We clean and disinfect clinics under contract, and we build our own field equipment. After an ordinary clean, a room still needs ultraviolet treatment, and no one may be in it while the light burns. We need a mobile robot that carries germicidal lamps into an empty room. An operator outside drives it from a phone and sees where it is going. It works on dry, level indoor floors with ramped doorways.

It must burn the 30 W germicidal tubes that we stock (T8, G13 caps, 26 mm across, 894.6 mm between cap faces). It charges from our 12 V chargers. If anyone walks in, the light must go out without relying on software. One person must be able to change the battery, and to push the robot away when the battery is flat.

Our joinery shop will build ten a year. There is no money for moulds or press tools, and two people assemble each robot.

| Need | Target or limit |
|---|---|
| Footprint over everything | 600 x 600 mm at most |
| Height | 1,800 mm at most |
| Mass | 45 kg at most |
| Height band of the light source | at least 0.8 to 1.4 m above the floor |
| Dose 1.2 m from the robot's axis, at the tubes' mid-height | 30 mJ/cm² in 5 minutes |
| Push at the top, from any side | 40 N without damage or falling over |
| Wheel jammed against a step | 18 N m at that wheel without damage |
| Speed; ramp | 0.35 m/s at least; 1 in 20, both ways |
| Supply | 12 V, 260 W at most, 1 hour per charge |
| Face of the stop control | at least 600 mm above the floor (IEC 60204-1) |
| Materials and bought parts | 1,500 US dollars each |

The designer's answer:

**How many tubes, and what holds them**

The dose sets the number of tubes. A 30 W tube typically gives about 11 W of UV-C. With two tubes, there is a direction in which one hides the other. One tube gives 11 / (π² x 1.2²) = 0.77 W/m², or 23 mJ/cm² in 300 s, which is too little. With four on a circle, the worst view is along a post, where the far pair stands almost behind the near pair. Two clear tubes give 46 mJ/cm² new and about 37 after losing a fifth with age. A tube 0.87 m long gives 8% less than this formula at such short range, so about 34 for the 30 asked. I take four.

A central mast would be simple, but it blocks light across the middle. I leave the middle open and alternate four tubes (105 mm from the axis) with four aluminium posts (110 mm). The plates stand 911 mm apart: 894.6 mm of tube, two holders of 7.5 mm and 1.4 mm of play. A hollow M10 x 1 tie rod in each post clamps the plates. It also carries the upper holder's cable out of the light, which would age the insulation.

A 40 N push at the top makes 40 x 0.941 = 37.6 N m at the lamp deck, or 37.6 / (2 x 0.11) = 171 N in the worst rod. The rods are drawn up to 800 N, so no post lifts off its plate while they stay tight. Racking bends each post end by 40 x 0.911 / 8 = 4.6 N m, or 12 MPa. Plywood creeps, so the nuts need retightening and the lasting pull a test. A bare post end has 78 mm² and would press on the plywood at 10 MPa. A turned shoe 32 mm across brings that down to 1.2 MPa.

**A box that a joiner can make**

The box encloses about 1.04 m². In 1.5 mm steel sheet that weighs 12 kg; in 9 mm plywood, about 5.6 kg. Plywood also suits the shop and the cost aim, so walls, shelf, lid and lamp plates are all routed, and then painted where they show. Walls are rebated and glued around pine battens.

Plywood alone is poor at holding overhung wheels, so a welded frame of 20 x 20 x 1.5 mm steel tube goes underneath. Brazed sleeves and tapped bosses keep the bolts from crushing the tube. The front vent is cut as a virus emblem, and the camera looks out through it; picture and phone link are to be tested through a closed door.

**Three wheels and a tall tower**

Four wheels need suspension to keep all of them on the floor. A middle axle with a castor at each end can hang its drive wheels at the foot of a ramp. I choose two driven wheels at the front and one castor behind. Three wheels always touch, and the robot turns on the spot.

The price is a narrow stance. The 13 kg battery therefore lies low, its middle 235 mm behind the axle, and two legs rake back from the rear corners. They ride 12 mm above the floor and catch the robot when it rocks. Reversing up a ramp, a leg reaches 144 mm past the castor's contact, so a slope of 1 in 20 uses 7 of those 12 mm.

At the full 45 kg, the castor carries 441 x 0.186 / 0.29 = 283 N with its wheel swung forward; it is rated for 70 kg.

**Driving with wiper motors**

At 45 kg on the ramp, with 3% for rolling, the wheels need 441 x 0.08 = 35 N. That is 1.6 N m at each 180 mm wheel. Industrial gearmotors with brakes would do it, but they would take a large share of the budget. A 12 V wiper motor gives 4 N m rated, and its 60:1 worm holds the robot without a brake. At 45 rpm it drives at 0.42 m/s.

Its gearbox bush isn't meant for wheel loads, so the wheel gets its own 12 mm axle in two 6001 bearings. The tyre's middle is 11 mm outside the outer bearing's middle. Half of 45 kg on one wheel puts 220 x 27 / 16 = 371 N on that bearing, and 110 N of sideways scrub at the floor adds 110 x 90 / 16 = 619 N. Together that is under half of what a 6001 bears at rest. An Oldham coupling with an acetal disc takes up misalignment between spindle and axle.

When a wheel jams at 18 N m, the 5 mm drive pin sees 1,500 N at each shear plane, or 76 MPa, where C45 takes about 200. The coupling disc's flanks see about 42 MPa, which acetal, yielding at about 65, bears for a short time. With the two pins pulled, the wheels run free and the robot can be pushed by the handle on its lid.

The 4 mm steel bracket also takes sideways scrub. With 220 N of weight and 110 N sideways at the floor, its bolt row bends under 22 N m. The net section there is 66 mm wide, so the stress is 127 MPa, of 235 at yield.

**Power, and putting the light out**

A lithium pack would save weight, but a sealed lead-acid block of 12 V 40 Ah costs far less, and its weight helps against tipping. The chargers must suit lead-acid and stay under the 7.5 A charge fuse, which is still to be asked. The block holds a nominal 480 Wh, so an hour at 260 W takes 54% of that. The lamps' inverter draws 13 A and the two motors about 8 A, and the lamps burn only while the robot stands.

The inverter makes 220 V for two ordinary twin-tube ballasts. Four motion sensors look out of the collar's open corners. Their contacts are in series and feed both the lamp relay and the inverter's remote input, so a person or a broken wire drops both. Once the person stood still, the contacts would close again, and only the program would keep the light out. A small relay on the control board therefore holds itself through the same loop and drops out with it. Only a new start pulse from the phone sets it again. That pulse is the charge of a capacitor, which refills through 47 kΩ. Two outputs in series release it, because a single one that failed shorted would let the charge go by itself. Even with both stuck, only 0.25 mA keeps flowing, and the coil needs about 9 mA to pull in. The key switch and the stop button each open the main contactor.

Heavy leads cross the floor in a duct under the battery's runner. Motor leads pass the floor in grommets and end in plugs. Lamp cables rise through a split plate in the lid that grips them.

**Building and servicing it**

The frame is welded and painted first, and the glued box is bolted on. Castor, drives and wheels follow, then the floor units and a shelf that is filled on the bench. Lid, collar and cage go on as one (by two people, still to be tried), and their plugs are reached through the control panel's opening. The tubes go in last.

The battery is strapped and wired to an aluminium drawer. It slides in level with the hatch's sill, its nose stops under a keeper, and two wing screws hold its tail. The hatch itself needs a hex key.

At ten a year, sheet metal is laser-cut and bent, round parts are turned, and small plastic parts are printed. None of these needs a mould.

**Against the brief**

- **Footprint:** met, 538 mm over the axle ends by 537 mm from tyres to legs, of 600.
- **Height:** met, 1,627 mm to the screw heads on the cap, of 1,800.
- **Mass:** estimated at 40 kg without the cables, from the volumes of our own pieces and the weights of the bought ones; to be weighed.
- **Light band:** met, 0.70 to 1.57 m for 0.8 to 1.4.
- **Dose:** to be tested with a meter, in line with a post and with aged tubes.
- **40 N at the top:** the posts and rods hold by the sums above; the collar's and the lid's screws are to be tested. Not falling over is met on my figures. I estimate the centre of mass 186 mm behind the axle and 0.36 m up, so at 40 kg the forward limit is 392 x 0.186 / 1.624 = 45 N. Sideways the robot first rocks onto a leg. Its centre of mass then lies 187 mm inside the line from wheel to leg, which gives 392 x 0.187 / 1.624 = 45 N again, and backward it stands no worse. The weight matters here: at 35 kg the forward limit would be 39 N, 1 N short. A push test from every side follows the weighing.
- **Jammed wheel:** the pieces worked out above hold. The motor's stand-offs depend on tight screws, so their tightening torque must be worked out and a stall test is due.
- **Speed and ramp:** 0.42 m/s for 0.35, and forward 1.6 of 4 N m, so met on ratings. In reverse the controller allows each motor only 2 N m, so that it can't tip the robot at a table's edge. The 1.6 N m still fits, with a friction of 35 / (441 - 283) = 0.22 at the tyres, but that start is to be tested.
- **Supply:** 12 V and 260 W met. Both motors stalled at once would take 28 A, or 336 W, which is too much. The controller therefore holds the two together to 15 A, or 180 W, which leaves room for the other loads and for the drivers' rough current reading, and driving needs only 8 A; the hour is met by estimate, since lead-acid gives about 60% at this rate, or 288 Wh, and about 230 Wh once it has lost a fifth with age, while lamps and controls draw about 170 W. The draw and the hour are to be tested.
- **Stop control:** met, its face is at 608 mm for 600.
- **Person entering:** going out is met in the circuit, staying out isn't yet. The sensors' loop puts the light out, and the self-holding relay keeps it out once the person stands still. A stuck output can't set that relay, but a program that made a start pulse of its own still could. The pulse must therefore also pass a contact that the operator works and no program can close. A sensor stuck closed leaves its side blind, so each must be checked before every start. The sensors' coverage is to be tested.
- **Battery change and pushing by hand:** provided for; to be tried by one person, as the drawer weighs about 14 kg.
- **Cost:** not costed; the parts must be priced against the 1,500 dollars before release. Wiper motors, lead-acid, plywood and the absence of moulds serve it.

Two weak spots remain. About 13 N at the top, by estimate, already rocks the robot onto a leg, and operators should know this. Whether that will do is to be asked; if not, the stance must grow. The legs' 12 mm and the small castor also make it poor at square thresholds.

design.py (build123d, millimetres) builds the pieces and their assembly, and ends with product, the parts list, where each made piece names the folder of its shop programs. Its other words: bodies: what moves as one, the first standing still; joins: how the copies of a body hold; joints: a tree, each at 0 in the pose drawn; couples: gears, screws, belts and cables; rolls: how it runs on the floor; cables: drawn only; order: each copy with the way it comes from, and how far; show: about six seconds of the product at work; along: threaded on before the wire is fixed; yearly: how many are made in a year; spec: the ratings, loads, sizes and flows of such a product; drives: what moves each axis; unit: two parts of one bought reducer or screw. Part 1 of 3:

FILE: design.py
"""UV-C room disinfection robot: a plywood box on two driven wheels and a castor, under a cage of four germicidal tubes."""

import math

from build123d import *


SIDES = (-1, 1)  # left, right
QUARTERS = (0, 90, 180, 270)
CUT = Mode.SUBTRACT


def corners(x, y):
    return [(sx * x, sy * y) for sx in SIDES for sy in SIDES]


def polar(r, angle):
    return (r * math.cos(math.radians(angle)), r * math.sin(math.radians(angle)))


def moved(at, spots):
    return [(at[0] + x, at[1] + y) for x, y in spots]


def spun(spots, angle):
    return [polar(math.hypot(x, y), math.degrees(math.atan2(y, x)) + angle) for x, y in spots]


# Screw holes
CLEAR = {3: 3.4, 3.5: 4, 4: 4.5, 5: 5.5, 6: 6.6, 8: 9, 10: 10.5}
PILOT = {2.9: 2, 3: 2, 3.5: 2.5, 4: 2.8}
WASHER_T, WIDE_T = {8: 1.6, 10: 2}, {6: 1.6, 8: 2, 10: 2.5}  # plain washers, and the wide ones that bear on wood
THIN_NUT_H, LUG_T, LUG_H, LUG_REACH = 5, 0.8, 8, {6: 10, 10: 13}
UNIT_PILOT_DEPTH, SMALL_PILOT_DEPTH = 12, 8

# Box
BOX_W, BOX_D, BOX_TOP = 390, 450, 565
WALL_T, FLOOR_T, SHELF_T = 9, 15, 18
REBATE_DEPTH, GROOVE_DEPTH, WOOD_FIT, LID_PLAY = 5, 4, 0.2, 0.5
BATTEN, BATTEN_PILOT_DEPTH = 25, 38
ROUTER_R = 4  # inside corners of windows

# Underframe of square steel tube
FRAME_Z, TUBE, TUBE_WALL, TUBE_R = 122, 20, 1.5, 2
RAIL_X, MEMBER_L, TUBE_Z = (BOX_W - TUBE) / 2, BOX_W - 2 * TUBE, FRAME_Z + TUBE / 2
WELD_VENT_D = 4  # lets the welding gas out
CRUSH_D, CRUSH_WALL, CRUSH_FIT = {6: 10, 8: 12}, 1.5, 0.1  # sleeves that keep M6 and M8 bolts from crushing the tubes
BOSS_D, BOSS_THREAD = 12, 6  # tapped bosses for the drives and the earth screw
MIDDLE_Y = -110  # the cross member behind the drives
LEG_Y, LEG_L, LEG_RAKE = 205, 111, 25  # legs rake back from the rear corners, ride clear of the floor and catch the robot if it tilts
GLIDE_H, GLIDE_STEM = 8, 14
FLOOR_Z = FRAME_Z + TUBE + FLOOR_T
LID_Z = BOX_TOP - WALL_T
WALL_H, BATTEN_L, SIDE_L = BOX_TOP - FLOOR_Z, LID_Z - FLOOR_Z, BOX_D - 2 * (WALL_T - REBATE_DEPTH)
LID_W, LID_D = (size - 2 * (WALL_T - REBATE_DEPTH + LID_PLAY) for size in (BOX_W, BOX_D))
IN_X, IN_Y = BOX_W / 2 - WALL_T, BOX_D / 2 - WALL_T
BATTENS = corners(IN_X - BATTEN / 2, IN_Y - BATTEN / 2)

# Virus-shaped vent in the front wall; the camera looks out through it
VENT_Z, VENT_BODY_D, SPIKE_W, SPIKE_ROOT_R, SPIKE_NECK_R = 425, 78, 5, 4, 2
SPIKE_PAIRS, LONG_SPIKE, LONG_KNOB_D, SHORT_SPIKE, SHORT_KNOB_D = 8, 62, 12, 52, 10

# Shelf
SHELF_Z, SHELF_PLAY = 431, 0.5
SHELF_BACK = 170  # air and cables pass behind it
CLEAT_L, CLEAT_TOP = 380, SHELF_Z - SHELF_T
CLEAT_X = IN_X + GROOVE_DEPTH - BATTEN / 2
SHELF_SCREW_X, SHELF_SCREW_Y, CLEAT_PILOT_DEPTH = 175, 140, 19
AIR_WAYS = [((80, 200), (-5, -30)), ((100, 180), (105, -85)), ((85, 200), (-107.5, -55))]  # size and place; air for the ballasts and signal cables rise through the shelf
SIGNAL_RISER = (120, 0)

# Rear wall: a hatch for battery and fuses; the control panel above it opens the way to the shelf
DOOR_W, DOOR_H, DOOR_LAP, SILL_H = 240, 224, 22, 15
SILL_Z = FLOOR_Z + SILL_H
DOOR_Z = SILL_Z + DOOR_H / 2
HATCH_SCREWS = corners(DOOR_W / 2 + DOOR_LAP / 2, 85)
SLOT_L, SLOT_W, SLOT_PITCH, SLOT_COUNT = 170, 8, 22, 7
PANEL_WINDOW, PANEL_H, PANEL_T, PANEL_Z = (270, 88), 120, 6, 490
PANEL_W, PANEL_SCREWS = PANEL_WINDOW[0] + 2 * DOOR_LAP, corners((PANEL_WINDOW[0] + DOOR_LAP) / 2, 36)
WELL, WELL_R, WELL_DEPTH, WELL_WALL, WELL_FLOOR_T, WELL_BOSS_D = (108, 56), 6, 32, 2, 4, 10  # the key lies 6 under the panel's face, where no wall reaches it
WELL_SCREWS, WELL_CONTROLS = corners((WELL[0] + WELL_BOSS_D) / 2 + WELL_WALL / 2, 18), [(s * 26, 0) for s in SIDES]
CONTROL_HOLE_D, CONTROL_DEPTH = 22.3, 45  # IEC 60947-5-1 panel hole for 22 mm devices
TEE_NUT_D, TEE_NUT_L = 6.5, 8

# On the lid, behind the collar: the stop button, its head over 600 from the floor, and a handle to wheel the robot by
STOP_AT, STOP_H, STOP_RECESS_D = (-125, 180), 43, 34
HANDLE_AT, HANDLE_H, HANDLE_W, HANDLE_BAR, HANDLE_SPAN, HANDLE_FOOT_T = (0, 198), 36, 18, 10, 100, 4
HANDLE_SCREWS = [(s * 70, 0) for s in SIDES]

# Wheels and castor
AXLE_Y, WHEEL_D, TYRE_W, TRACK, RIM_D = -185, 180, 45, 460, 136
AXLE_Z = WHEEL_D / 2
CASTOR_Y, CASTOR_D, CASTOR_W, CASTOR_TRAIL = 140, 100, 32, 35
CASTOR_PLATE, CASTOR_PLATE_T, CASTOR_HOLE_X, CASTOR_HOLE_Y = (70, 95), 3, 25, 37.5
CASTOR_BOLTS = [(x, CASTOR_Y + y) for x, y in corners(CASTOR_HOLE_X, CASTOR_HOLE_Y)]
MIDDLE_BOLTS, REAR_BOLTS = [(s * 108, MIDDLE_Y) for s in SIDES], [(s * 155, CASTOR_Y + CASTOR_HOLE_Y) for s in SIDES]
FLOOR_BOLTS = REAR_BOLTS + MIDDLE_BOLTS
EARTH_AT, EARTH_WELL_D = (-107, CASTOR_Y + CASTOR_HOLE_Y), 26  # the frame's earth screw, reached through the floor
CASTOR_SLEEVES = [(s * CASTOR_HOLE_X, CRUSH_D[8]) for s in SIDES]
MEMBER_SLEEVES = {"front": [], "middle": [(x, CRUSH_D[6]) for x, _ in MIDDLE_BOLTS], "castor": CASTOR_SLEEVES,
                  "rear": [*CASTOR_SLEEVES, *((x, CRUSH_D[6]) for x, _ in REAR_BOLTS), (EARTH_AT[0], BOSS_D)]}  # place along the tube, and diameter

# Drive. Its own frame: z runs outward along the axle from the rail's outer face, y is up
BRACKET_T, BRACKET_R, BRACKET_LIP, BRACKET_LOW, BRACKET_BACK, BRACKET_BORE = 4, 4, 33, 36, 64, 24
BRACKET_FRONT, BRACKET_TOP, LIP_TOP = BOX_D / 2 + AXLE_Y, FRAME_Z + TUBE - AXLE_Z, FRAME_Z - AXLE_Z - 2
RAIL_BOLTS = [(-8 + 20 * k, TUBE_Z - AXLE_Z) for k in range(4)]
MOTOR_SCREWS = [polar(51 / 2, a) for a in (30, 150, 270)]  # wiper motor face: three M6 on a circle of 51
BEARING_BORE, BEARING_D, BEARING_W, BEARING_GAP = 12, 28, 8, 8  # bearing 6001
BEARING_Z = (BRACKET_T, BRACKET_T + BEARING_W + BEARING_GAP)
STACK_END = BEARING_Z[1] + BEARING_W
HOUSING_FLANGE_D, HOUSING_FLANGE_T, HOUSING_D, HOUSING_LIP, HOUSING_LIP_D = 66, 6, 36, 3, 24
HOUSING_L = STACK_END - BRACKET_T + HOUSING_LIP
INNER_SPACER, OUTER_SPACER = (12.2, 16), (24, 27.9)  # bore and outside
SPACER_LAND_D, SPACER_STEP = 23.4, 1  # the land keeps the inner spacer in line while the axle is pressed in
SEAT_D, SLIP_D, COLLAR_D = 12.005, 11.97, 16  # ground to k5 for the bearings, a greased running fit in the hub
RUN_OUT_D, RUN_OUT_W = 11.5, 1.5  # for the grinding wheel
AXLE_END, AXLE_THREAD, AXLE_PITCH, RELIEF_D, RELIEF_W = 74, 8, 1.25, 6.2, 2.5  # the nut stands outside the tyre
HUB_FLANGE_Z, HUB_FLANGE_D, HUB_FLANGE_T, HUB_D, HUB_STEP, HUB_NECK_D, HUB_END = 32, 60, 8, 25.9, 46, 22, 58
HUB_PLAY = 0.2  # the axle nut bottoms on a shoulder and leaves the hub free
THREAD_Z, WHEEL_Z = HUB_END + HUB_PLAY, HUB_FLANGE_Z + HUB_FLANGE_T
PIN_D, PIN_HOLE_D, PIN_Z = 5, 5.1, 52  # one pin through hub and axle drives the wheel; with both pins pulled the robot is wheeled by hand
WHEEL_SCREWS, WHEEL_WEB_T, WHEEL_BORE = [polar(23, a + 45) for a in QUARTERS], 3, 26
TYRE_Z = (TRACK - BOX_W) / 2
CASE_FACE, CASE_T, CASE_D, WORM_DROP, RATIO = -30, 26, 72, 30, 60
WORM_Z = CASE_FACE - CASE_T / 2
STANDOFF_L, STANDOFF_STUD, STANDOFF_BORE = 25, 8, 14  # the motor's bosses stand this far from the bracket
MOTOR_SHAFT_D, SPINDLE_L, SPINDLE_THREAD, TAPER = 10, 20, 8, 1 / 5  # wiper spindle: a serrated cone and an M8 thread, 20 proud of the bosses
CAN_D, CAN_START, CAN_L = 60, 46, 95
LEAD_IN = 0.5

# Oldham coupling between spindle and axle: it takes up 0.8 of offset and 1 of length
COUPLING_D, COUPLING_HUB_Z, COUPLING_HUB_L, COUPLING_GAP = 34, -23.5, 9, 0.5
DOG_W, DOG_H, DOG_INSIDE, DOG_PLAY = 8, 3.5, 10, 0.1
SLIDER_BORE, SLIDER_T, AXLE_HEAD_T = 17, 9.5, 3
COUPLING_FACE = COUPLING_HUB_Z + COUPLING_HUB_L
SLIDER_Z = COUPLING_FACE + COUPLING_GAP
AXLE_FACE = SLIDER_Z + SLIDER_T + COUPLING_GAP
CONE_END = COUPLING_FACE - 0.5  # short of the hub's face, so that the nut draws the hub onto the cone

# Collar and lamp cage
DISC_D, DISC_T, CAP_D, CAP_T = 340, 12, 348, 18
COLLAR_W, COLLAR_H, COLLAR_T, COLLAR_FACE = 142, 94, 15, 150
COLLAR_R = COLLAR_FACE - COLLAR_T / 2
COLLAR_SCREW_X, COLLAR_PILOT_DEPTH = 50, 25
DOWEL_D, DOWEL_L, DOWEL_HOLE_D, DOWEL_X, DOWEL_OUT = 6, 25, 6.1, 25, 8.5  # two in each edge locate a collar board
COLLAR_HOLES = [(COLLAR_SCREW_X, PILOT[3], COLLAR_PILOT_DEPTH), (DOWEL_X, DOWEL_HOLE_D, DOWEL_L - DOWEL_OUT + LEAD_IN)]  # place, diameter and depth
COLLAR_SCREWS, DOWELS = ([spot for a in QUARTERS for spot in spun([(s * x, -COLLAR_R) for s in SIDES], a)] for x in (COLLAR_SCREW_X, DOWEL_X))
COLLAR_Z = BOX_TOP + DISC_T
DECK_Z = COLLAR_Z + COLLAR_H + DISC_T
CAGE_H, CAGE_TURN, POST_CIRCLE_R, LAMP_CIRCLE_R = 911, 10, 110, 105  # the longest tube keeps 1.4 of end play between its holders
TOP_Z = DECK_Z + CAGE_H
POST_ANGLES, LAMP_ANGLES = [CAGE_TURN + a for a in QUARTERS], [CAGE_TURN + 45 + a for a in QUARTERS]
POSTS, LAMPS = [polar(POST_CIRCLE_R, a) for a in POST_ANGLES], [polar(LAMP_CIRCLE_R, a) for a in LAMP_ANGLES]
POST_D, POST_WALL = 22, 1.2
SHOE_D, SHOE_T, SHOE_SPIGOT_D, SHOE_L = 32, 3, 19.3, 18  # shoes, let into the plates, keep the posts' thin ends from sinking in
TIE_D, TIE_WALL, TIE_THREAD_L, TIE_BELOW, TIE_ABOVE = 10, 1.5, 20, 17, 8  # M10 x 1 lamp thread, drawn up to 800 N
TIE_Z, TIE_L = DECK_Z - DISC_T - TIE_BELOW, TIE_BELOW + CAGE_H + 2 * DISC_T + TIE_ABOVE
LAMP_L, LAMP_D, LAMP_CAP_L, LAMP_PIN_D, LAMP_PIN_L, LAMP_PIN_PITCH = 894.6, 26, 14, 2.4, 7.1, 12.7  # T8 tube with G13 caps, IEC 60081
HOLDER_H, HOLDER_EAR_Y, HOLDER_EAR_T, HOLDER_BODY_D, HOLDER_DEPTH, HOLDER_HOLE_D = 7.5, 24, 2.5, 26, 12, 26.5
HOLDER_SCREWS = [spot for a in LAMP_ANGLES for spot in spun([(LAMP_CIRCLE_R, s * HOLDER_EAR_Y) for s in SIDES], a)]
COVER_D, COVER_WALL, COVER_H, COVER_EAR_X = 32, 2, 20, 22  # covers over the lower holders' terminals
COVER_SCREWS = [polar(LAMP_CIRCLE_R + s * COVER_EAR_X, a) for a in LAMP_ANGLES for s in SIDES]
PIR_R, PIR, PIR_LENS_D, PIR_FEET = 110, (20, 26, 30), 18, [(0, s * 19) for s in SIDES]  # a motion sensor looks out of each open corner of the collar
PIR_ANGLES = [a + 135 for a in QUARTERS]
PIR_SCREWS = [spot for a in PIR_ANGLES for spot in spun([(PIR_R + x, y) for x, y in PIR_FEET], a)]
CHANNEL_R, CHANNEL_DEPTH = (72, 136), 14  # wire channel under the cap
CAP_SCREWS, CAP_PILOT_DEPTH = [polar(152, a) for a in LAMP_ANGLES], 14
MOUNT_SCREWS, MOUNT_PILOT_DEPTH = [(-60, 0), (-14, 0)], 14  # spare screws, for the bracket of an optional top camera
FOOT_BORE, TOWER_BOLT = 170, 100
TOWER_BOLTS = corners(TOWER_BOLT, TOWER_BOLT)
STIFFENER_L, STIFFENER_W, STIFFENER_T = 370, 40, 20
ENTRY_WINDOW, ENTRY_T, ENTRY_EAR_T, ENTRY_SCREWS = (78, 20), 10, 4, [(s * 52, 0) for s in SIDES]  # the tower's cables are gripped where they pass the lid
ENTRY_GROUP_X, ENTRY_SENSOR_X, WAY_PITCH = 27, 4, 7
SENSOR_AT, AERIAL_AT, STEM_L = (128, 84), (160, 176), 22
AERIAL_BASE_H, AERIAL_LEAN = 20, 18

# Battery drawer, in its own frame about the battery's middle. It is built and wired on the bench, and slides in level with the sill
BATTERY, BATTERY_Y = (165, 197, 170), 50  # 12 V 40 Ah block; it lies well behind the axle and keeps the robot from tipping forward
POLES = {"+": (-60, -75), "-": (-60, 75)}
POLE_H, POLE_D, BOOT_T = 9, 16, 3
SHEET_T, SHEET_R, TRAY_LIP, TRAY_PLAY, MAT_T = 2, 2, 20, 1.5, 3
TRAY_W = BATTERY[0] + 2 * (TRAY_PLAY + SHEET_T)
TRAY_FLAT = TRAY_W / 2 - SHEET_R - SHEET_T
TRAY_NOSE, TRAY_NOSE_W, TRAY_LIPS, TRAY_TAIL, TRAY_WINDOW = -251, 120, (-215, 127), 173, (110, 140)
GRIP_H, GRIP_SLOT, GRIP_SLOT_Z, GRIP_R = 58, (100, 28), 32, 8  # the tail is bent up as a pull
WING_SCREWS, WING_SLOT_L, WING_SCREW_L = [(s * 73, 149) for s in SIDES], 9, 35
PAD, PAD_T = (40, 30), 2.8  # foam 4 thick, squeezed by the straps, takes up the battery's tolerance
STRAP_W, STRAP_FOOT, STRAP_TOP, STRAP_STUDS = 50, 24, 42, [(s * 14, 15) for s in SIDES]
STRAP_Y, STRAP_H = BATTERY[1] / 2 + PAD_T, MAT_T + BATTERY[2] + PAD_T
STRAP_HANDLE_STUD = (0, HANDLE_SCREWS[1][0] - STRAP_Y)
FUSE_AT, FUSE_FEET = (POLES["+"][0], -155), [(0, s * 36) for s in SIDES]
OUTLET_AT, OUTLET_FEET = (STRAP_STUDS[1][0], 137), [(s * 29, 0) for s in SIDES]  # its leads rise on either side of a strap's stud
STUD_D, STUD_L = 5, 15  # self-clinching studs, flush on the far side
TRAY_STUDS = [*(spot for a in (0, 180) for spot in spun(moved((0, STRAP_Y), STRAP_STUDS), a)), *moved(FUSE_AT, FUSE_FEET), *moved(OUTLET_AT, OUTLET_FEET)]
TRAY_Z = SILL_Z + SHEET_T
BATTERY_Z = TRAY_Z + MAT_T
BATTERY_TOP = BATTERY_Z + BATTERY[2]

# The drawer's runner: two rails with fences, and a mouth as wide as the hatch
LANE_X, FENCE_T, FENCE_H, RUNNER_END, RUNNER_INSIDE, RUNNER_BAR, RUNNER_R = TRAY_W / 2 + 1, 6, 10, IN_Y - 0.5, 66, 25, 6
MOUTH_X, MOUTH_L = DOOR_W / 2 - 2, 34
RUNNER_SCREWS = [(s * 80, y) for s in SIDES for y in (-170, 0, 130)]
DUCT_Y, DUCT_W, DUCT_H = -79, 40, 5.5  # leads cross the floor under the rails
KEEPER_H, KEEPER_REACH, KEEPER_PLAY, KEEPER_MOUTH = 9, 8, 0.5, 3  # the drawer's nose stops under the keeper
KEEPER_SCREWS = [(s * 45, 7 - RUNNER_END) for s in SIDES]

# Cable diameters, for 6, 1.5, 0.75, 0.35 and 0.5 mm2, eight lamp wires in a sleeve, two in a sheath, 6 x 0.14 mm2, and 4 x 0.14 mm2
HEAVY, POWER, MAINS, SIGNAL, LAMP_WIRE, LAMP_CABLE, LAMP_PAIR, CORES, THIN = 5, 2.8, 2.2, 1.8, 1.6, 6, 4, 4, 3

# Keyed plugs: width, thickness, length, and how deep each sits in its socket
TOWER_PLUG, BATTERY_PLUG, MOTOR_PLUG, SOCKET_WALL = (24, 12, 22, 10), (34, 14, 40, 16), (14, 6, 18, 8), 2
TOWER_SEAT_Z, BATTERY_SEAT_Z, MOTOR_SEAT = 12, 20, (48, 5.5, WORM_Z)

# Electrical units: where each stands, and the screw holes in its feet
FOOT_T = 2
INVERTER_AT, INVERTER, INVERTER_FEET = (-139, 45), (90, 170, 52), corners(20, 92)
MAINS_FUSE_AT, MAINS_FUSE_FEET = (INVERTER_AT[0] + 8, 180), [(0, -24), (0, 24)]
CONTACTOR_AT, CONTACTOR_FEET = (130, 22), [(-28, 0), (28, 0)]
BLOCK_AT, BLOCK_FEET = (128, 102), [(0, -52), (0, 52)]
DRIVERS_AT, DRIVER_FEET = [(s * 134, -160) for s in SIDES], [(0, -30), (0, 30)]
BALLASTS_AT, BALLAST, BALLAST_FEET = [(-135, -55), (-80, -55)], (43, 240, 30), [(0, -126), (0, 126)]
RELAY_AT, RELAY_FEET = (-70, 130), [(-20, 0), (20, 0)]
STRIP_AT, STRIP_FEET = (-132, 127), [(0, -31), (0, 31)]
SOCKETS_AT, SOCKET_FEET = [(s * ENTRY_GROUP_X, 105) for s in SIDES], [(s * 20, 0) for s in SIDES]  # one for each ballast, in reach behind the control panel
GROMMETS, GROMMET_D, GROMMET_PITCH = [(s * (BOX_W / 2 + WORM_Z), -80) for s in SIDES], 14, 5
CROSSING = {"left -": (DUCT_Y - 14, POWER), "inverter -": (DUCT_Y - 5, HEAVY), "left": (DUCT_Y + 5, POWER), "inverter": (DUCT_Y + 14, HEAVY)}  # leads that cross the floor: y and diameter
BEHIND_SHELF = SHELF_BACK + 14  # where leads rise past the shelf
COMB_AT, COMB_T, COMB_PITCH, COMB_WAYS, COMB_FEET = (INVERTER_AT[0] - 4, BEHIND_SHELF), 5, 8, 4, [(-13, -38), (13, -38)]  # holds the 220 V leads
BOARD_AT, BOARD_TURN, BOARD, BOARD_R, BOARD_T, BOARD_HOLES, BOARD_LIFT = (95, 90), 90, (140, 80), 3, 1.6, corners(65, 35), 7  # its USB socket faces the control panel
HOLD_AT, HOLD_RELAY = (12, 0), (14, 9, 5)  # the self-holding relay, in the board's own frame; the board's other parts are left out
CAMERA_AT, CAMERA_FOOT, CAMERA_FEET = (0, -186), (40, 24), [(-12, 15), (12, 15)]
CAMERA_T, CAMERA_H, LENS_Z, CAMERA_SCREW_X, CAMERA_THREAD_L = 3, 32, 17, 12, 9

FLOOR_UNIT_SCREWS = [*moved(INVERTER_AT, INVERTER_FEET), *moved(CONTACTOR_AT, CONTACTOR_FEET), *moved(BLOCK_AT, BLOCK_FEET),
                     *moved(MAINS_FUSE_AT, MAINS_FUSE_FEET), *(spot for at in DRIVERS_AT for spot in moved(at, DRIVER_FEET))]
DRAWER_SCREWS = moved((0, BATTERY_Y), WING_SCREWS)
BOARD_SCREWS = moved(BOARD_AT, spun(BOARD_HOLES, BOARD_TURN))
SHELF_UNIT_SCREWS = [*(spot for at in BALLASTS_AT for spot in moved(at, BALLAST_FEET)), *moved(RELAY_AT, RELAY_FEET), *moved(STRIP_AT, STRIP_FEET),
                     *(spot for at in SOCKETS_AT for spot in moved(at, SOCKET_FEET))]

# Terminals, each in its unit's own frame
FUSE_PINS = {"in": (0, -15, 26), "out": (0, 15, 26)}
OUTLET_PINS = {pole: (s * 8, -BATTERY_PLUG[1] / 2 - SOCKET_WALL, 11) for s, pole in zip(SIDES, "-+")}
SOCKET_PINS = {"lamps": (0, -TOWER_PLUG[1] / 2 - SOCKET_WALL, 7), "PE": (0, TOWER_PLUG[1] / 2 + SOCKET_WALL, 7)}
PIR_PINS = {way: (-PIR[0] / 2, s * 6, 12) for s, way in zip(SIDES, ("in", "out"))}
MAINS_FUSE_PINS = {"in": (0, -16, 30), "out": (0, BEHIND_SHELF - MAINS_FUSE_AT[1], 44)}
CONTACTOR_PINS = {"in": (0, -11, 66), "out": (0, 11, 66), "coil +": (13, 0, 58), "coil -": (-13, 0, 58)}
BLOCK_PINS = {"switched": (-18, -36, 32), "live": (18, -36, 32), "minus": (0, 37, 32),
              "inverter": (-26, -18, 26), "left": (-26, -4, 26), "right": (-26, 10, 26), "charge": (26, -18, 26), "coil": (26, -4, 26), "logic": (26, 10, 26),
              "inverter -": (-26, 24, 26), "left -": (-26, 38, 26), "right -": (-12, 24, 26), "charge -": (12, 24, 26), "coil -": (26, 24, 26), "logic -": (26, 38, 26)}
INVERTER_PINS = {"+": (16, -70, 62), "-": (-16, -70, 62), "remote": (0, -50, 58), "L": (8, 95, 30), "N": (0, 95, 30), "PE": (-8, 95, 30)}
DRIVER_PINS = {"+": (-12, 17, 38), "-": (-4, 17, 38), "A": (4, 17, 38), "B": (12, 17, 38), "signal": (0, -18, 34)}
BALLAST_PINS = {"L": (9, 122, 18), "N": (-9, 122, 18), "PE": (0, 110, 35), "lamps": (0, -120, 18)}
RELAY_PINS = {"coil +": (7, -25, 22), "coil -": (-7, -25, 22), "L in": (7, 30, 22), "L out": (7, 20, 22), "N in": (-7, 30, 22), "N out": (-7, 20, 22)}
STRIP_PINS = {f"{pole}{k + 1}": (x, 16 - 8 * k, 20) for pole, x in (("L", 12), ("N", 0), ("PE", -12)) for k in range(5)}
BOARD_PINS = {"power": (48, 33), "sensor": (28, 33), "relay": (-4, 33), "inverter": (-24, 33), "presence": (-44, 33), "left": (-2, -33), "right": (42, -33), "camera": (-23, -12)}
CONTROL_PINS = [(s * 4, -7, 6 - CONTROL_DEPTH) for s in SIDES]


# Modelling helpers, used inside BuildPart

def peg(d, z0, z1, at=((0, 0),), mode=Mode.ADD):
    """Upright cylinders from z0 to z1."""
    with Locations(*[(x, y, (z0 + z1) / 2) for x, y in at]):
        Cylinder(d / 2, z1 - z0, mode=mode)


def block(w, l, z0, z1, at=((0, 0),), mode=Mode.ADD):
    """Upright blocks from z0 to z1."""
    with Locations(*[(x, y, (z0 + z1) / 2) for x, y in at]):
        Box(w, l, z1 - z0, mode=mode)


def holes(d, at, z, depth=None, up=True):
    """Holes drilled into the face at z, which looks up or down."""
    with Locations(*[Location((x, y, z), (0 if up else 180, 0, 0)) for x, y in at]):
        Hole(d / 2, depth)


def countersunk(screw, at, z, up=True):
    """Clearance holes for countersunk wood screws."""
    with Locations(*[Location((x, y, z), (0 if up else 180, 0, 0)) for x, y in at]):
        CounterSinkHole(CLEAR[screw] / 2, screw, counter_sink_angle=90)


def half_section(*points):
    """The section of a round piece, as (diameter, z) corners."""
    with BuildSketch(Plane.XZ) as section:
        Polygon(*[(d / 2, z) for d, z in points], align=None)
    return section.sketch


def rounded(w, l, r, z=0, at=((0, 0),)):
    with BuildSketch(Plane.XY.offset(z)) as outline:
        with Locations(*at):
            RectangleRounded(w, l, r)
    return outline.sketch


def hexagon(across, z):
    with BuildSketch(Plane.XY.offset(z)) as outline:
        RegularPolygon(across / 2, 6, major_radius=False)
    return outline.sketch


def ring(bore, d, h):
    with BuildPart() as part:
        peg(d, 0, h)
        Hole(bore / 2)
    return part.part


def tube_section():
    with BuildSketch(Plane.YZ) as section:
        RectangleRounded(TUBE, TUBE, TUBE_R)
        RectangleRounded(TUBE - 2 * TUBE_WALL, TUBE - 2 * TUBE_WALL, TUBE_R - TUBE_WALL, mode=CUT)
    return section.sketch


def bent_section(plane, *path):
    """Bent sheet, by the corners of its middle line."""
    with BuildSketch(plane) as section:
        with BuildLine():
            FilletPolyline(*path, radius=SHEET_R + SHEET_T / 2)
        trace(line_width=SHEET_T)
    return section.sketch


def both_sides(*right):
    """The corners of an outline that is symmetric about the y axis."""
    return [*right, *((-x, y) for x, y in reversed(right))]


def cone_d(z):
    """The diameter of the motor spindle's cone."""
    return MOTOR_SHAFT_D - TAPER * (z - COUPLING_HUB_Z)


def dogs(z0, z1, turn):
    """Cuts the end of a coupling half, from z0 to z1, down to its two dogs."""
    with Locations(Rot(0, 0, turn)):
        block(2 * DOG_INSIDE, COUPLING_D, z0, z1, mode=CUT)
        block(2 * COUPLING_D, COUPLING_D, z0, z1, [(0, s * (DOG_W + COUPLING_D) / 2) for s in SIDES], CUT)


# Underframe

def make_side_rail():
    with BuildPart() as rail:
        extrude(tube_section(), BOX_D / 2, both=True)
        with Locations(*[Location((AXLE_Y + x, 0, 0), (90, 0, 0)) for x, _ in RAIL_BOLTS]):
            Hole((BOSS_D + CRUSH_FIT) / 2)
    return rail.part


def cross_member(name):
    with BuildPart() as member:
        extrude(tube_section(), MEMBER_L / 2, both=True)
        holes(WELD_VENT_D, [(0, 0)], -TUBE / 2, 2 * TUBE_WALL, up=False)
        for x, d in MEMBER_SLEEVES[name]:
            holes(d + CRUSH_FIT, [(x, 0)], TUBE / 2)
    return member.part


def make_front_member():
    return cross_member("front")


def make_middle_member():
    return cross_member("middle")


def make_castor_member():
    return cross_member("castor")


def make_rear_member():
    return cross_member("rear")


def make_tip_leg():
    with BuildPart() as leg:
        extrude(Pos(LEG_L / 2, 0, 0) * tube_section(), LEG_L + TUBE, dir=(-1, 0, 0))
        split(bisect_by=Plane((-LEG_L / 2, 0, 0), z_dir=(*polar(1, -LEG_RAKE), 0)))
    return leg.part


def make_bolt_sleeve():
    return ring(CRUSH_D[6] - 2 * CRUSH_WALL, CRUSH_D[6], TUBE)


def make_castor_sleeve():
    return ring(CRUSH_D[8] - 2 * CRUSH_WALL, CRUSH_D[8], TUBE)


def make_tapped_boss():
    return ring(BOSS_THREAD, BOSS_D, TUBE)


# Box. Walls lie with their inner face up and their lower edge on the x axis

def make_floor():
    with BuildPart() as floor:
        block(BOX_W, BOX_D, 0, FLOOR_T)
        countersunk(4, BATTENS, 0, up=False)
        countersunk(3, RUNNER_SCREWS, 0, up=False)
        holes(CLEAR[8], CASTOR_BOLTS, FLOOR_T)
        holes(CLEAR[6], FLOOR_BOLTS, FLOOR_T)
        holes(TEE_NUT_D, DRAWER_SCREWS, FLOOR_T)
        holes(GROMMET_D, GROMMETS, FLOOR_T)
        holes(EARTH_WELL_D, [EARTH_AT], FLOOR_T)
        holes(PILOT[3.5], FLOOR_UNIT_SCREWS, FLOOR_T, UNIT_PILOT_DEPTH)
    return floor.part


def wall_blank(length):
    """A wall with the rebate that the lid lies in."""
    block(length, WALL_H, 0, WALL_T, [(0, WALL_H / 2)])
    block(length, WALL_T, WALL_T - REBATE_DEPTH, WALL_T, [(0, WALL_H - WALL_T / 2)], CUT)


def rebated_wall():
    wall_blank(BOX_W)
    block(WALL_T, WALL_H, WALL_T - REBATE_DEPTH, WALL_T, [(s * (BOX_W - WALL_T) / 2, WALL_H / 2) for s in SIDES], CUT)


def virus():
    with BuildSketch() as shape:
        Circle(VENT_BODY_D / 2)
        for reach, knob, first in ((LONG_SPIKE, LONG_KNOB_D, 0), (SHORT_SPIKE, SHORT_KNOB_D, 180 / SPIKE_PAIRS)):
            with PolarLocations(reach / 2, SPIKE_PAIRS, first):
                Rectangle(reach, SPIKE_W)
            with PolarLocations(reach, SPIKE_PAIRS, first):
                Circle(knob / 2)
        fillet([v for v in shape.vertices() if math.hypot(v.X, v.Y) < VENT_BODY_D / 2 + 1], SPIKE_ROOT_R)
        necks = [v for v in shape.vertices() for reach, knob in ((LONG_SPIKE, LONG_KNOB_D), (SHORT_SPIKE, SHORT_KNOB_D))
                 if abs(math.hypot(v.X, v.Y) - math.hypot(reach - math.sqrt(knob ** 2 - SPIKE_W ** 2) / 2, SPIKE_W / 2)) < 0.01]
        fillet(necks, SPIKE_NECK_R)
    return shape.sketch


def make_front_wall():
    with BuildPart() as wall:
        rebated_wall()
        extrude(Pos(0, VENT_Z - FLOOR_Z) * virus(), WALL_T, dir=(0, 0, 1), mode=CUT)
    return wall.part


def make_rear_wall():
    door, panel = (0, DOOR_Z - FLOOR_Z), (0, PANEL_Z - FLOOR_Z)
    with BuildPart() as wall:
        rebated_wall()
        extrude(rounded(DOOR_W, DOOR_H, 2 * ROUTER_R, at=[door]), WALL_T, mode=CUT)
        extrude(rounded(*PANEL_WINDOW, 2 * ROUTER_R, at=[panel]), WALL_T, mode=CUT)
        holes(TEE_NUT_D, moved(door, HATCH_SCREWS) + moved(panel, PANEL_SCREWS), WALL_T)
    return wall.part


def make_side_wall():
    with BuildPart() as wall:
        wall_blank(SIDE_L)
        block(SIDE_L, BATTEN + WOOD_FIT, WALL_T - GROOVE_DEPTH, WALL_T, [(0, CLEAT_TOP - FLOOR_Z - (BATTEN - WOOD_FIT) / 2)], CUT)
    return wall.part


def make_corner_batten():
    with BuildPart() as batten:
        block(BATTEN, BATTEN, 0, BATTEN_L)
        holes(PILOT[4], [(0, 0)], BATTEN_L, BATTEN_PILOT_DEPTH)
        holes(PILOT[4], [(0, 0)], 0, BATTEN_PILOT_DEPTH, up=False)
    return batten.part


def make_cleat():
    with BuildPart() as cleat:
        block(BATTEN, CLEAT_L, -BATTEN / 2, BATTEN / 2)
        holes(PILOT[3], [(SHELF_SCREW_X - CLEAT_X, s * SHELF_SCREW_Y) for s in SIDES], BATTEN / 2, CLEAT_PILOT_DEPTH)
    return cleat.part


def make_shelf():
    half, front, notch = IN_X - SHELF_PLAY, SHELF_PLAY - IN_Y, BATTEN + 2
    with BuildPart() as shelf:
        block(2 * half, SHELF_BACK - front, 0, SHELF_T, [(0, (SHELF_BACK + front) / 2)])
        extrude(rounded(2 * notch, 2 * notch, ROUTER_R, at=[(s * half, front) for s in SIDES]), SHELF_T, mode=CUT)
        countersunk(3, corners(SHELF_SCREW_X, SHELF_SCREW_Y), SHELF_T)
        for size, at in AIR_WAYS:
            extrude(rounded(*size, 2 * ROUTER_R, at=[at]), SHELF_T, mode=CUT)
        holes(PILOT[3.5], SHELF_UNIT_SCREWS + moved(CAMERA_AT, CAMERA_FEET), SHELF_T, UNIT_PILOT_DEPTH + 2)
        holes(PILOT[2.9], BOARD_SCREWS, SHELF_T, UNIT_PILOT_DEPTH)
        holes(PILOT[3.5], moved(COMB_AT, COMB_FEET), 0, UNIT_PILOT_DEPTH, up=False)
    return shelf.part


def make_lid():
    with BuildPart() as lid:
        block(LID_W, LID_D, 0, WALL_T)
        countersunk(4, BATTENS, WALL_T)
        holes(CLEAR[6], TOWER_BOLTS, WALL_T)
        holes(CLEAR[10], [AERIAL_AT], WALL_T)
        extrude(rounded(*ENTRY_WINDOW, ROUTER_R), WALL_T, mode=CUT)
        holes(TEE_NUT_D, ENTRY_SCREWS + moved(HANDLE_AT, HANDLE_SCREWS), WALL_T)
        holes(CONTROL_HOLE_D, [STOP_AT], WALL_T)
        holes(STOP_RECESS_D, [STOP_AT], 0, WALL_T - PANEL_T, up=False)
    return lid.part


def make_stiffener():
    with BuildPart() as stiffener:
        block(STIFFENER_L, STIFFENER_W, -STIFFENER_T / 2, STIFFENER_T / 2)
        holes(CLEAR[6], [(s * TOWER_BOLT, 0) for s in SIDES], STIFFENER_T / 2)
    return stiffener.part


def make_hatch():
    with BuildPart() as hatch:
        extrude(rounded(DOOR_W + 2 * DOOR_LAP, DOOR_H + 2 * DOOR_LAP, 2 * ROUTER_R), PANEL_T)
        with BuildSketch():
            with GridLocations(0, SLOT_PITCH, 1, SLOT_COUNT):
                SlotOverall(SLOT_L, SLOT_W)
        extrude(amount=PANEL_T, mode=CUT)
        holes(CLEAR[5], HATCH_SCREWS, PANEL_T)
    return hatch.part


def make_control_panel():
    with BuildPart() as panel:
        extrude(rounded(PANEL_W, PANEL_H, 2 * ROUTER_R), PANEL_T)
        extrude(rounded(*WELL, WELL_R), PANEL_T, mode=CUT)
        holes(CLEAR[3.5], WELL_SCREWS, PANEL_T)
        holes(CLEAR[5], PANEL_SCREWS, PANEL_T)
    return panel.part


def make_control_well():
    low = -WELL_DEPTH - WELL_FLOOR_T
    with BuildPart() as well:
        extrude(rounded(*(size + 2 * WELL_WALL for size in WELL), WELL_R + WELL_WALL), low)
        peg(WELL_BOSS_D, low, 0, WELL_SCREWS)
        extrude(rounded(*WELL, WELL_R), -WELL_DEPTH, mode=CUT)
        holes(CONTROL_HOLE_D, WELL_CONTROLS, 0)
        holes(PILOT[4], WELL_SCREWS, 0, UNIT_PILOT_DEPTH)
    return well.part


# Battery drawer and its runner

def tray_floor(tail):
    """The tray's flat floor, drawn out as far as y = tail."""
    with BuildSketch() as outline:
        Polygon(*both_sides((TRAY_NOSE_W / 2, TRAY_NOSE), (TRAY_FLAT, TRAY_LIPS[0] - 2 * SHEET_T), (TRAY_FLAT, tail)), align=None)
        fillet(outline.vertices().group_by(Axis.Y)[0], GRIP_R)
    return outline.sketch


def tray_openings():
    with BuildSketch() as openings:
        RectangleRounded(*TRAY_WINDOW, GRIP_R)
        with Locations(*TRAY_STUDS):
            Circle(STUD_D / 2)
        with Locations(*WING_SCREWS):
            SlotOverall(WING_SLOT_L, CLEAR[5], rotation=90)
    return openings.sketch


def make_battery_tray():
    front, rear = TRAY_LIPS
    side, back, mid = (TRAY_W - SHEET_T) / 2, TRAY_TAIL - SHEET_T / 2, SHEET_T / 2
    with BuildPart() as tray:
        extrude(tray_floor(rear), SHEET_T, dir=(0, 0, 1))
        extrude(bent_section(Plane.XZ.offset(-front), (-side, TRAY_LIP), (-side, mid), (side, mid), (side, TRAY_LIP)), rear - front, dir=(0, 1, 0))
        extrude(bent_section(Plane.YZ, (rear, mid), (back, mid), (back, GRIP_H)), TRAY_FLAT, both=True)
        fillet(tray.edges().filter_by(Axis.Y).group_by(Axis.Z)[-1], GRIP_R)
        with BuildSketch(Plane.XZ.offset(-TRAY_TAIL)):
            with Locations((0, GRIP_SLOT_Z)):
                SlotOverall(*GRIP_SLOT)
        extrude(amount=SHEET_T, mode=CUT)
        extrude(tray_openings(), SHEET_T, dir=(0, 0, 1), mode=CUT)
    return tray.part


def make_battery_mat():
    with BuildPart() as mat:
        extrude(rounded(BATTERY[0] - 3, BATTERY[1] - 3, ROUTER_R), MAT_T)
        extrude(rounded(*TRAY_WINDOW, GRIP_R), MAT_T, mode=CUT)
    return mat.part


def make_battery_strap():  # one at each end of the battery; the handle ties their tops together
    mid = SHEET_T / 2
    with BuildPart() as strap:
        extrude(bent_section(Plane.YZ, (STRAP_FOOT, mid), (mid, mid), (mid, STRAP_H + mid), (-STRAP_TOP, STRAP_H + mid)), STRAP_W / 2, both=True)
        holes(CLEAR[5], STRAP_STUDS, SHEET_T)
        holes(STUD_D, [STRAP_HANDLE_STUD], STRAP_H + SHEET_T)
    return strap.part


def lane(side, past=0):
    """The drawer's way between the fences, widened by side and lengthened by past at both ends."""
    spread = (MOUTH_X - LANE_X) * past / MOUTH_L
    return both_sides((LANE_X + side, -RUNNER_END - past), (LANE_X + side, RUNNER_END - MOUTH_L), (MOUTH_X + side + spread, RUNNER_END + past))


def runner_outline():
    with BuildSketch() as outline:
        Polygon(*lane(FENCE_T), align=None)
        with Locations((0, RUNNER_BAR)):
            Rectangle(2 * RUNNER_INSIDE, 2 * RUNNER_END, mode=CUT)
        fillet([v for v in outline.vertices() if abs(v.Y) < RUNNER_END - 1], RUNNER_R)
    return outline.sketch


def make_battery_runner():
    with BuildPart() as runner:
        extrude(runner_outline(), SILL_H + FENCE_H, dir=(0, 0, 1))
        with BuildSketch(Plane.XY.offset(SILL_H)):
            Polygon(*lane(0), align=None)
        extrude(amount=FENCE_H, mode=CUT)
        block(BOX_W, DUCT_W, 0, DUCT_H, [(0, DUCT_Y)], CUT)
        holes(CLEAR[6], DRAWER_SCREWS, SILL_H)
        holes(PILOT[3.5], KEEPER_SCREWS, SILL_H, UNIT_PILOT_DEPTH)
        holes(PILOT[3], RUNNER_SCREWS, 0, UNIT_PILOT_DEPTH - 1, up=False)
    return runner.part


def make_drawer_keeper():
    stop, gap = BATTERY_Y + TRAY_NOSE, SHEET_T + KEEPER_PLAY
    tip = stop + KEEPER_REACH
    with BuildPart() as keeper:
        with BuildSketch(Plane.YZ):
            Polygon((-RUNNER_END, 0), (stop, 0), (stop, gap), (tip - KEEPER_MOUTH, gap), (tip, gap + KEEPER_MOUTH), (tip, KEEPER_H), (-RUNNER_END, KEEPER_H), align=None)
        extrude(amount=TRAY_NOSE_W / 2, both=True)
        holes(CLEAR[3.5], KEEPER_SCREWS, KEEPER_H)
    return keeper.part


# Drive

def bracket_outline(front):
    """The bracket's plate, with its lip drawn out flat as far as x = -front."""
    bend = BRACKET_R + BRACKET_T - BRACKET_FRONT
    with BuildSketch() as outline:
        Polygon((-front, -BRACKET_LOW), (BRACKET_LOW - 8, -BRACKET_LOW), (BRACKET_BACK, LIP_TOP), (BRACKET_BACK, BRACKET_TOP), (bend + BRACKET_T, BRACKET_TOP),
                (bend + BRACKET_T, LIP_TOP), (-front, LIP_TOP), align=None)
        fillet([v for v in outline.vertices() if v.X > 0 or v.Y > LIP_TOP + 1], 2 * BRACKET_R)
        fillet([v for v in outline.vertices() if math.dist((v.X, v.Y), (bend + BRACKET_T, LIP_TOP)) < 1], BRACKET_T - 1)
        Circle(BRACKET_BORE / 2, mode=CUT)
        with Locations(*MOTOR_SCREWS, *RAIL_BOLTS):
            Circle(CLEAR[6] / 2, mode=CUT)
    return outline.sketch


def make_right_bracket():
    outer = BRACKET_R + BRACKET_T
    with BuildPart() as bracket:
        extrude(bracket_outline(BRACKET_FRONT - outer), BRACKET_T, dir=(0, 0, 1))
        with BuildSketch(Plane.XZ.offset(BRACKET_LOW)):
            with Locations((outer - BRACKET_FRONT, -BRACKET_R)):
                Circle(outer)
                Circle(BRACKET_R, mode=CUT)
                Rectangle(outer, outer, align=(Align.MAX, Align.MIN), mode=Mode.INTERSECT)
            with Locations((-BRACKET_FRONT, -BRACKET_R)):
                Rectangle(BRACKET_T, BRACKET_LIP - outer, align=(Align.MIN, Align.MAX))
        extrude(amount=BRACKET_LOW + LIP_TOP, dir=(0, 1, 0))
    return bracket.part


def make_left_bracket():
    with BuildPart() as bracket:
        add(make_right_bracket())
        mirror(about=Plane.YZ, mode=Mode.REPLACE)
    return bracket.part


def make_bearing_housing():  # H7 seat for two bearings 6001
    c, seat = LEAD_IN, HOUSING_L - HOUSING_LIP
    with BuildPart() as housing:
        revolve(half_section((BEARING_D + 2 * c, 0), (HOUSING_FLANGE_D - 2 * c, 0), (HOUSING_FLANGE_D, c), (HOUSING_FLANGE_D, HOUSING_FLANGE_T), (HOUSING_D, HOUSING_FLANGE_T),
                             (HOUSING_D, HOUSING_L - c), (HOUSING_D - 2 * c, HOUSING_L), (HOUSING_LIP_D, HOUSING_L), (HOUSING_LIP_D, seat), (BEARING_D, seat), (BEARING_D, c)), Axis.Z)
        holes(CLEAR[6], MOTOR_SCREWS, HOUSING_FLANGE_T)
    return housing.part


def make_inner_spacer():
    (bore, d), c, step, end = INNER_SPACER, LEAD_IN, SPACER_STEP, BEARING_GAP
    with BuildPart() as spacer:
        revolve(half_section((bore + 2 * c, 0), (d, 0), (d, step), (SPACER_LAND_D, step), (SPACER_LAND_D, end - step), (d, end - step), (d, end), (bore + 2 * c, end), (bore, end - c), (bore, c)), Axis.Z)
    return spacer.part


def make_outer_spacer():  # faced to the inner spacer's length within 0.02
    return ring(*OUTER_SPACER, BEARING_GAP)


def make_stub_axle():
    c, seat_end, tip, head = LEAD_IN, STACK_END - LEAD_IN, AXLE_FACE - DOG_H, AXLE_FACE + AXLE_HEAD_T
    with BuildPart() as axle:
        revolve(half_section((0, tip), (COUPLING_D, tip), (COUPLING_D, head), (COLLAR_D, head), (COLLAR_D, BRACKET_T),
                             (RUN_OUT_D, BRACKET_T), (RUN_OUT_D, BRACKET_T + RUN_OUT_W), (SEAT_D, BRACKET_T + RUN_OUT_W), (SEAT_D, seat_end),
                             (SLIP_D, STACK_END), (SLIP_D, THREAD_Z - c), (SLIP_D - 2 * c, THREAD_Z), (RELIEF_D, THREAD_Z), (RELIEF_D, THREAD_Z + RELIEF_W),
                             (AXLE_THREAD, THREAD_Z + RELIEF_W), (AXLE_THREAD, AXLE_END - 1), (AXLE_THREAD - 2, AXLE_END), (0, AXLE_END)), Axis.Z)
        dogs(tip, AXLE_FACE, 90)
        with Locations(Location((0, 0, PIN_Z), (90, 0, 0))):
            Hole(PIN_HOLE_D / 2)
    return axle.part


def make_coupling_hub():  # takes the place of the wiper's crank; the spindle's serrations bite into its cone
    c, start, tip = LEAD_IN, COUPLING_HUB_Z, COUPLING_FACE + DOG_H
    with BuildPart() as hub:
        revolve(half_section((MOTOR_SHAFT_D, start), (COUPLING_D - 2 * c, start), (COUPLING_D, start + c), (COUPLING_D, tip), (cone_d(COUPLING_FACE), tip), (cone_d(COUPLING_FACE), COUPLING_FACE)), Axis.Z)
        dogs(COUPLING_FACE, tip, 0)
    return hub.part


def make_coupling_disc():  # slides on both pairs of dogs, and clears the spindle's nut
    half, c = (DOG_W + DOG_PLAY) / 2, LEAD_IN
    with BuildPart() as disc:
        peg(COUPLING_D, 0, SLIDER_T)
        Hole(SLIDER_BORE / 2)
        for plane, face, way in ((Plane.YZ, 0, 1), (Plane.XZ, SLIDER_T, -1)):
            with BuildSketch(plane):
                Polygon(*both_sides((half + c, face), (half, face + way * c), (half, face + way * DOG_H)), align=None)
            extrude(amount=COUPLING_D, both=True, mode=CUT)
    return disc.part

def make_wheel_hub():
    c = LEAD_IN
    with BuildPart() as hub:
        revolve(half_section((BEARING_BORE + 2 * c, STACK_END), (COLLAR_D + 1, STACK_END), (COLLAR_D + 1, HUB_FLANGE_Z), (HUB_FLANGE_D - 2 * c, HUB_FLANGE_Z), (HUB_FLANGE_D, HUB_FLANGE_Z + c),
                             (HUB_FLANGE_D, WHEEL_Z), (HUB_D, WHEEL_Z), (HUB_D, HUB_STEP - (HUB_D - HUB_NECK_D) / 2), (HUB_NECK_D, HUB_STEP), (HUB_NECK_D, HUB_END - c), (HUB_NECK_D - 2 * c, HUB_END),
                             (BEARING_BORE, HUB_END), (BEARING_BORE, STACK_END + c)), Axis.Z)
        holes(5, WHEEL_SCREWS, WHEEL_Z)
        with Locations(Location((0, HUB_NECK_D / 2, PIN_Z), (-90, 0, 0))):
            CounterSinkHole(PIN_HOLE_D / 2, PIN_HOLE_D / 2 + c, counter_sink_angle=90)
    return hub.part


# Collar and lamp cage

def make_foot_ring():
    with BuildPart() as foot:
        peg(DISC_D, 0, DISC_T)
        Hole(FOOT_BORE / 2)
        holes(DOWEL_HOLE_D, DOWELS, DISC_T, DOWEL_OUT + LEAD_IN)
        holes(PILOT[2.9], PIR_SCREWS, DISC_T, SMALL_PILOT_DEPTH)
        countersunk(3, COLLAR_SCREWS, 0, up=False)
        holes(CLEAR[6], TOWER_BOLTS, DISC_T)
    return foot.part


def make_collar_board():
    with BuildPart() as board:
        block(COLLAR_W, COLLAR_H, 0, COLLAR_T)
        for reach, d, depth in COLLAR_HOLES:
            with Locations(*[Location((x, y, COLLAR_T / 2), (-90 if y > 0 else 90, 0, 0)) for x, y in corners(reach, COLLAR_H / 2)]):
                Hole(d / 2, depth)
    return board.part


def cage_holes(z, up):
    """What both lamp plates have on the face that looks into the cage."""
    holes(SHOE_D + WOOD_FIT, POSTS, z, SHOE_T, up)
    holes(CLEAR[10], POSTS, z)
    holes(HOLDER_HOLE_D, LAMPS, z)
    holes(PILOT[2.9], HOLDER_SCREWS, z, SMALL_PILOT_DEPTH, up)


def make_lamp_deck():
    with BuildPart() as deck:
        peg(DISC_D, 0, DISC_T)
        cage_holes(DISC_T, True)
        holes(DOWEL_HOLE_D, DOWELS, 0, DOWEL_OUT + LEAD_IN, up=False)
        holes(PILOT[2.9], COVER_SCREWS, 0, SMALL_PILOT_DEPTH, up=False)
        countersunk(3, COLLAR_SCREWS, DISC_T)
        holes(CLEAR[10], [SENSOR_AT], DISC_T)
    return deck.part


def make_top_disc():
    with BuildPart() as disc:
        peg(DISC_D, 0, DISC_T)
        cage_holes(0, False)
        countersunk(3, CAP_SCREWS, 0, up=False)
    return disc.part


def make_top_cap():
    with BuildPart() as cap:
        peg(CAP_D, 0, CAP_T)
        with BuildSketch():
            Circle(CHANNEL_R[1])
            Circle(CHANNEL_R[0], mode=CUT)
        extrude(amount=CHANNEL_DEPTH, mode=CUT)
        holes(PILOT[3], CAP_SCREWS, 0, CAP_PILOT_DEPTH, up=False)
        holes(PILOT[3.5], MOUNT_SCREWS, CAP_T, MOUNT_PILOT_DEPTH)
    return cap.part


def make_post():
    with BuildPart() as post:
        peg(POST_D, 0, CAGE_H)
        Hole(POST_D / 2 - POST_WALL)
    return post.part


def make_post_shoe():
    bore, c = CLEAR[10], 2 * LEAD_IN
    with BuildPart() as shoe:
        revolve(half_section((bore + 2 * c, 0), (SHOE_D, 0), (SHOE_D, SHOE_T), (SHOE_SPIGOT_D, SHOE_T), (SHOE_SPIGOT_D, SHOE_L - c), (SHOE_SPIGOT_D - 2 * c, SHOE_L),
                             (bore + 2 * c, SHOE_L), (bore, SHOE_L - c), (bore, c)), Axis.Z)
    return shoe.part


def make_tie_rod():  # hollow: the cable of an upper lamp holder runs through it
    with BuildPart() as rod:
        peg(TIE_D, 0, TIE_L)
        chamfer(rod.edges().filter_by(GeomType.CIRCLE), LEAD_IN)
        Hole(TIE_D / 2 - TIE_WALL)
    return rod.part


def make_holder_cover():  # the sheath ends inside it, where a tie behind the neck takes any pull
    inside, neck = COVER_D - 2 * COVER_WALL, LAMP_PAIR + 3 * COVER_WALL
    with BuildPart() as cover:
        with BuildSketch():
            SlotOverall(2 * COVER_EAR_X + neck, neck)
        extrude(amount=HOLDER_EAR_T)
        revolve(half_section((0, 0), (COVER_D, 0), (COVER_D, 5), (neck, 5 + (COVER_D - neck) / 2), (neck, COVER_H), (0, COVER_H)), Axis.Z)
        revolve(half_section((0, 0), (inside, 0), (inside, 4), (LAMP_PAIR, 4 + (inside - LAMP_PAIR) / 2), (LAMP_PAIR, COVER_H), (0, COVER_H)), Axis.Z, mode=CUT)
        holes(CLEAR[3], [(s * COVER_EAR_X, 0) for s in SIDES], HOLDER_EAR_T)
    return cover.part


# Lead comb, control board and camera mount

def make_lead_comb():  # the leads are pushed in past the narrow mouths
    (_, screw_y), (screw_x, _) = COMB_FEET
    edge = 6
    with BuildPart() as comb:
        extrude(rounded(2 * screw_x + 10, 2 * edge - screw_y, 2, at=[(0, screw_y / 2)]), COMB_T)
        with BuildSketch():
            with GridLocations(COMB_PITCH, 0, COMB_WAYS, 1):
                Circle(MAINS / 2)
                Rectangle(MAINS - 0.6, edge, align=(Align.CENTER, Align.MIN))
        extrude(amount=COMB_T, mode=CUT)
        holes(CLEAR[3.5], COMB_FEET, COMB_T)
    return comb.part


def make_control_board():
    with BuildPart() as board:
        extrude(rounded(*BOARD, BOARD_R), BOARD_T)
        holes(3.2, BOARD_HOLES, BOARD_T)
    return board.part


def make_camera_pad():
    with BuildPart() as pad:
        extrude(rounded(*CAMERA_FOOT, 2, at=[(0, CAMERA_FOOT[1] / 2)]), MAT_T)
        holes(CLEAR[3.5], CAMERA_FEET, MAT_T)
    return pad.part


def make_camera_bracket():
    w, l = CAMERA_FOOT
    with BuildPart() as bracket:
        block(w, l, 0, CAMERA_T, [(0, l / 2)])
        block(w, CAMERA_T, 0, CAMERA_H, [(0, CAMERA_T / 2)])
        with BuildSketch(Plane.YZ):
            Polygon((0, 0), (l - 4, 0), (l - 4, CAMERA_T), (CAMERA_T, CAMERA_H - 4), (0, CAMERA_H - 4), align=None)
        extrude(amount=CAMERA_T / 2, both=True)
        holes(CLEAR[3.5], CAMERA_FEET, CAMERA_T)
        with Locations(*[Location((s * CAMERA_SCREW_X, 0, LENS_Z), (90, 0, 0)) for s in SIDES]):
            Hole(CLEAR[3] / 2)
    return bracket.part



WORM_AXIS = Location((0, -WORM_DROP, WORM_Z), (0, 90, 0))  # z along the worm, toward the can
MOTOR_SOCKET = Location(Plane(MOTOR_SEAT, x_dir=(0, 0, 1), z_dir=(1, 0, 0)))


def keyed_plug(w, t, length, _):
    """A plug with a key at one end and a latch on each side; its nose stands on z = 0."""
    with BuildPart() as plug:
        block(w, t, 0, length)
        chamfer(plug.edges().group_by(Axis.Z)[0], 2 * LEAD_IN)
        block(1.6, 1.8, 2, length, [(w / 2, 0)])
        with BuildSketch(Plane.YZ):
            Polygon(*both_sides((t / 2, 3), (t / 2 + 0.5, 5), (t / 2 + 0.5, 6)), align=None)
        extrude(amount=3, both=True)
    return plug.part


def socket_for(w, t, _, depth):
    """The shroud that takes such a plug."""
    block(w + 2 * SOCKET_WALL, t + 2 * SOCKET_WALL, -depth, depth)
    block(w, t, 0, depth, mode=CUT)
    block(2, 2, 0, depth, [(w / 2, 0)], CUT)
    block(7, t + 2 * SOCKET_WALL, 3, 6, mode=CUT)


def make_right_gear_case():
    back, face = CASE_FACE - CASE_T, -STANDOFF_L
    with BuildPart() as case:
        peg(CASE_D, back, CASE_FACE)
        fillet(case.edges().filter_by(GeomType.CIRCLE), 3)
        peg(CASE_D - 14, back - 4, back)
        peg(5, back - 15, back, [(-18, 7), (-18, -9)])
        peg(13, CASE_FACE - 1, face, MOTOR_SCREWS)
        peg(22, CASE_FACE, face)
        with PolarLocations(0, 2 * len(MOTOR_SCREWS), 30):
            block(CASE_D / 2 - 4, 3, CASE_FACE, face - 2, [(CASE_D / 4 - 2, 0)])
        with Locations(WORM_AXIS):
            peg(22, -30, CAN_START - 12)
            peg(9, -36, -30)
            with Locations((0, 0, CAN_START - 16)):
                Cone(12, CAN_D / 2 + 1, 10, align=(Align.CENTER, Align.CENTER, Align.MIN))
            peg(CAN_D + 2, CAN_START - 6, CAN_START)
        with Locations(MOTOR_SOCKET):
            socket_for(*MOTOR_PLUG)
        peg(54, WORM_Z - 8, WORM_Z + 8, mode=CUT)
        peg(MOTOR_SHAFT_D + 0.05, back, face, mode=CUT)
        with Locations(WORM_AXIS):
            peg(12, -20, 20, mode=CUT)
            peg(8.08, -27, CAN_START, mode=CUT)
        holes(6, MOTOR_SCREWS, face, STANDOFF_STUD + 1.5)
    return case.part


def make_left_gear_case():
    with BuildPart() as case:
        add(make_right_gear_case())
        mirror(about=Plane.YZ, mode=Mode.REPLACE)
    return case.part


def make_motor_can():  # steel can with its two ferrite magnets, two brushes and the tail bush as one piece
    end = CAN_START + CAN_L
    with BuildPart() as can:
        peg(CAN_D, CAN_START, end)
        fillet(can.edges().sort_by(Axis.Z)[-1], 8)
        peg(18, end, end + 8)
        peg(43, CAN_START, end - 6, mode=CUT)
        peg(CAN_D - 4, CAN_START + 2, CAN_START + 26, mode=CUT)
        block(18, 8, CAN_START, CAN_START + 12, [(s * 20.1, 0) for s in SIDES])
        peg(8.08, end - 6, end + 5, mode=CUT)
    return can.part


def make_armature():  # worm, commutator, windings and stack on one shaft; the worm's thread is left plain
    s = CAN_START
    with BuildPart() as armature:
        revolve(half_section((0, -26.9), (8, -26.9), (8, -16), (9.6, -16), (9.6, 16), (8, 16), (8, s + 2), (22, s + 2), (22, s + 15), (34, s + 20), (34, s + 28), (42, s + 28), (42, s + 76),
                             (34, s + 76), (30, s + 85), (8, s + 85), (8, s + CAN_L + 4.9), (0, s + CAN_L + 4.9)), Axis.Z)
    return armature.part
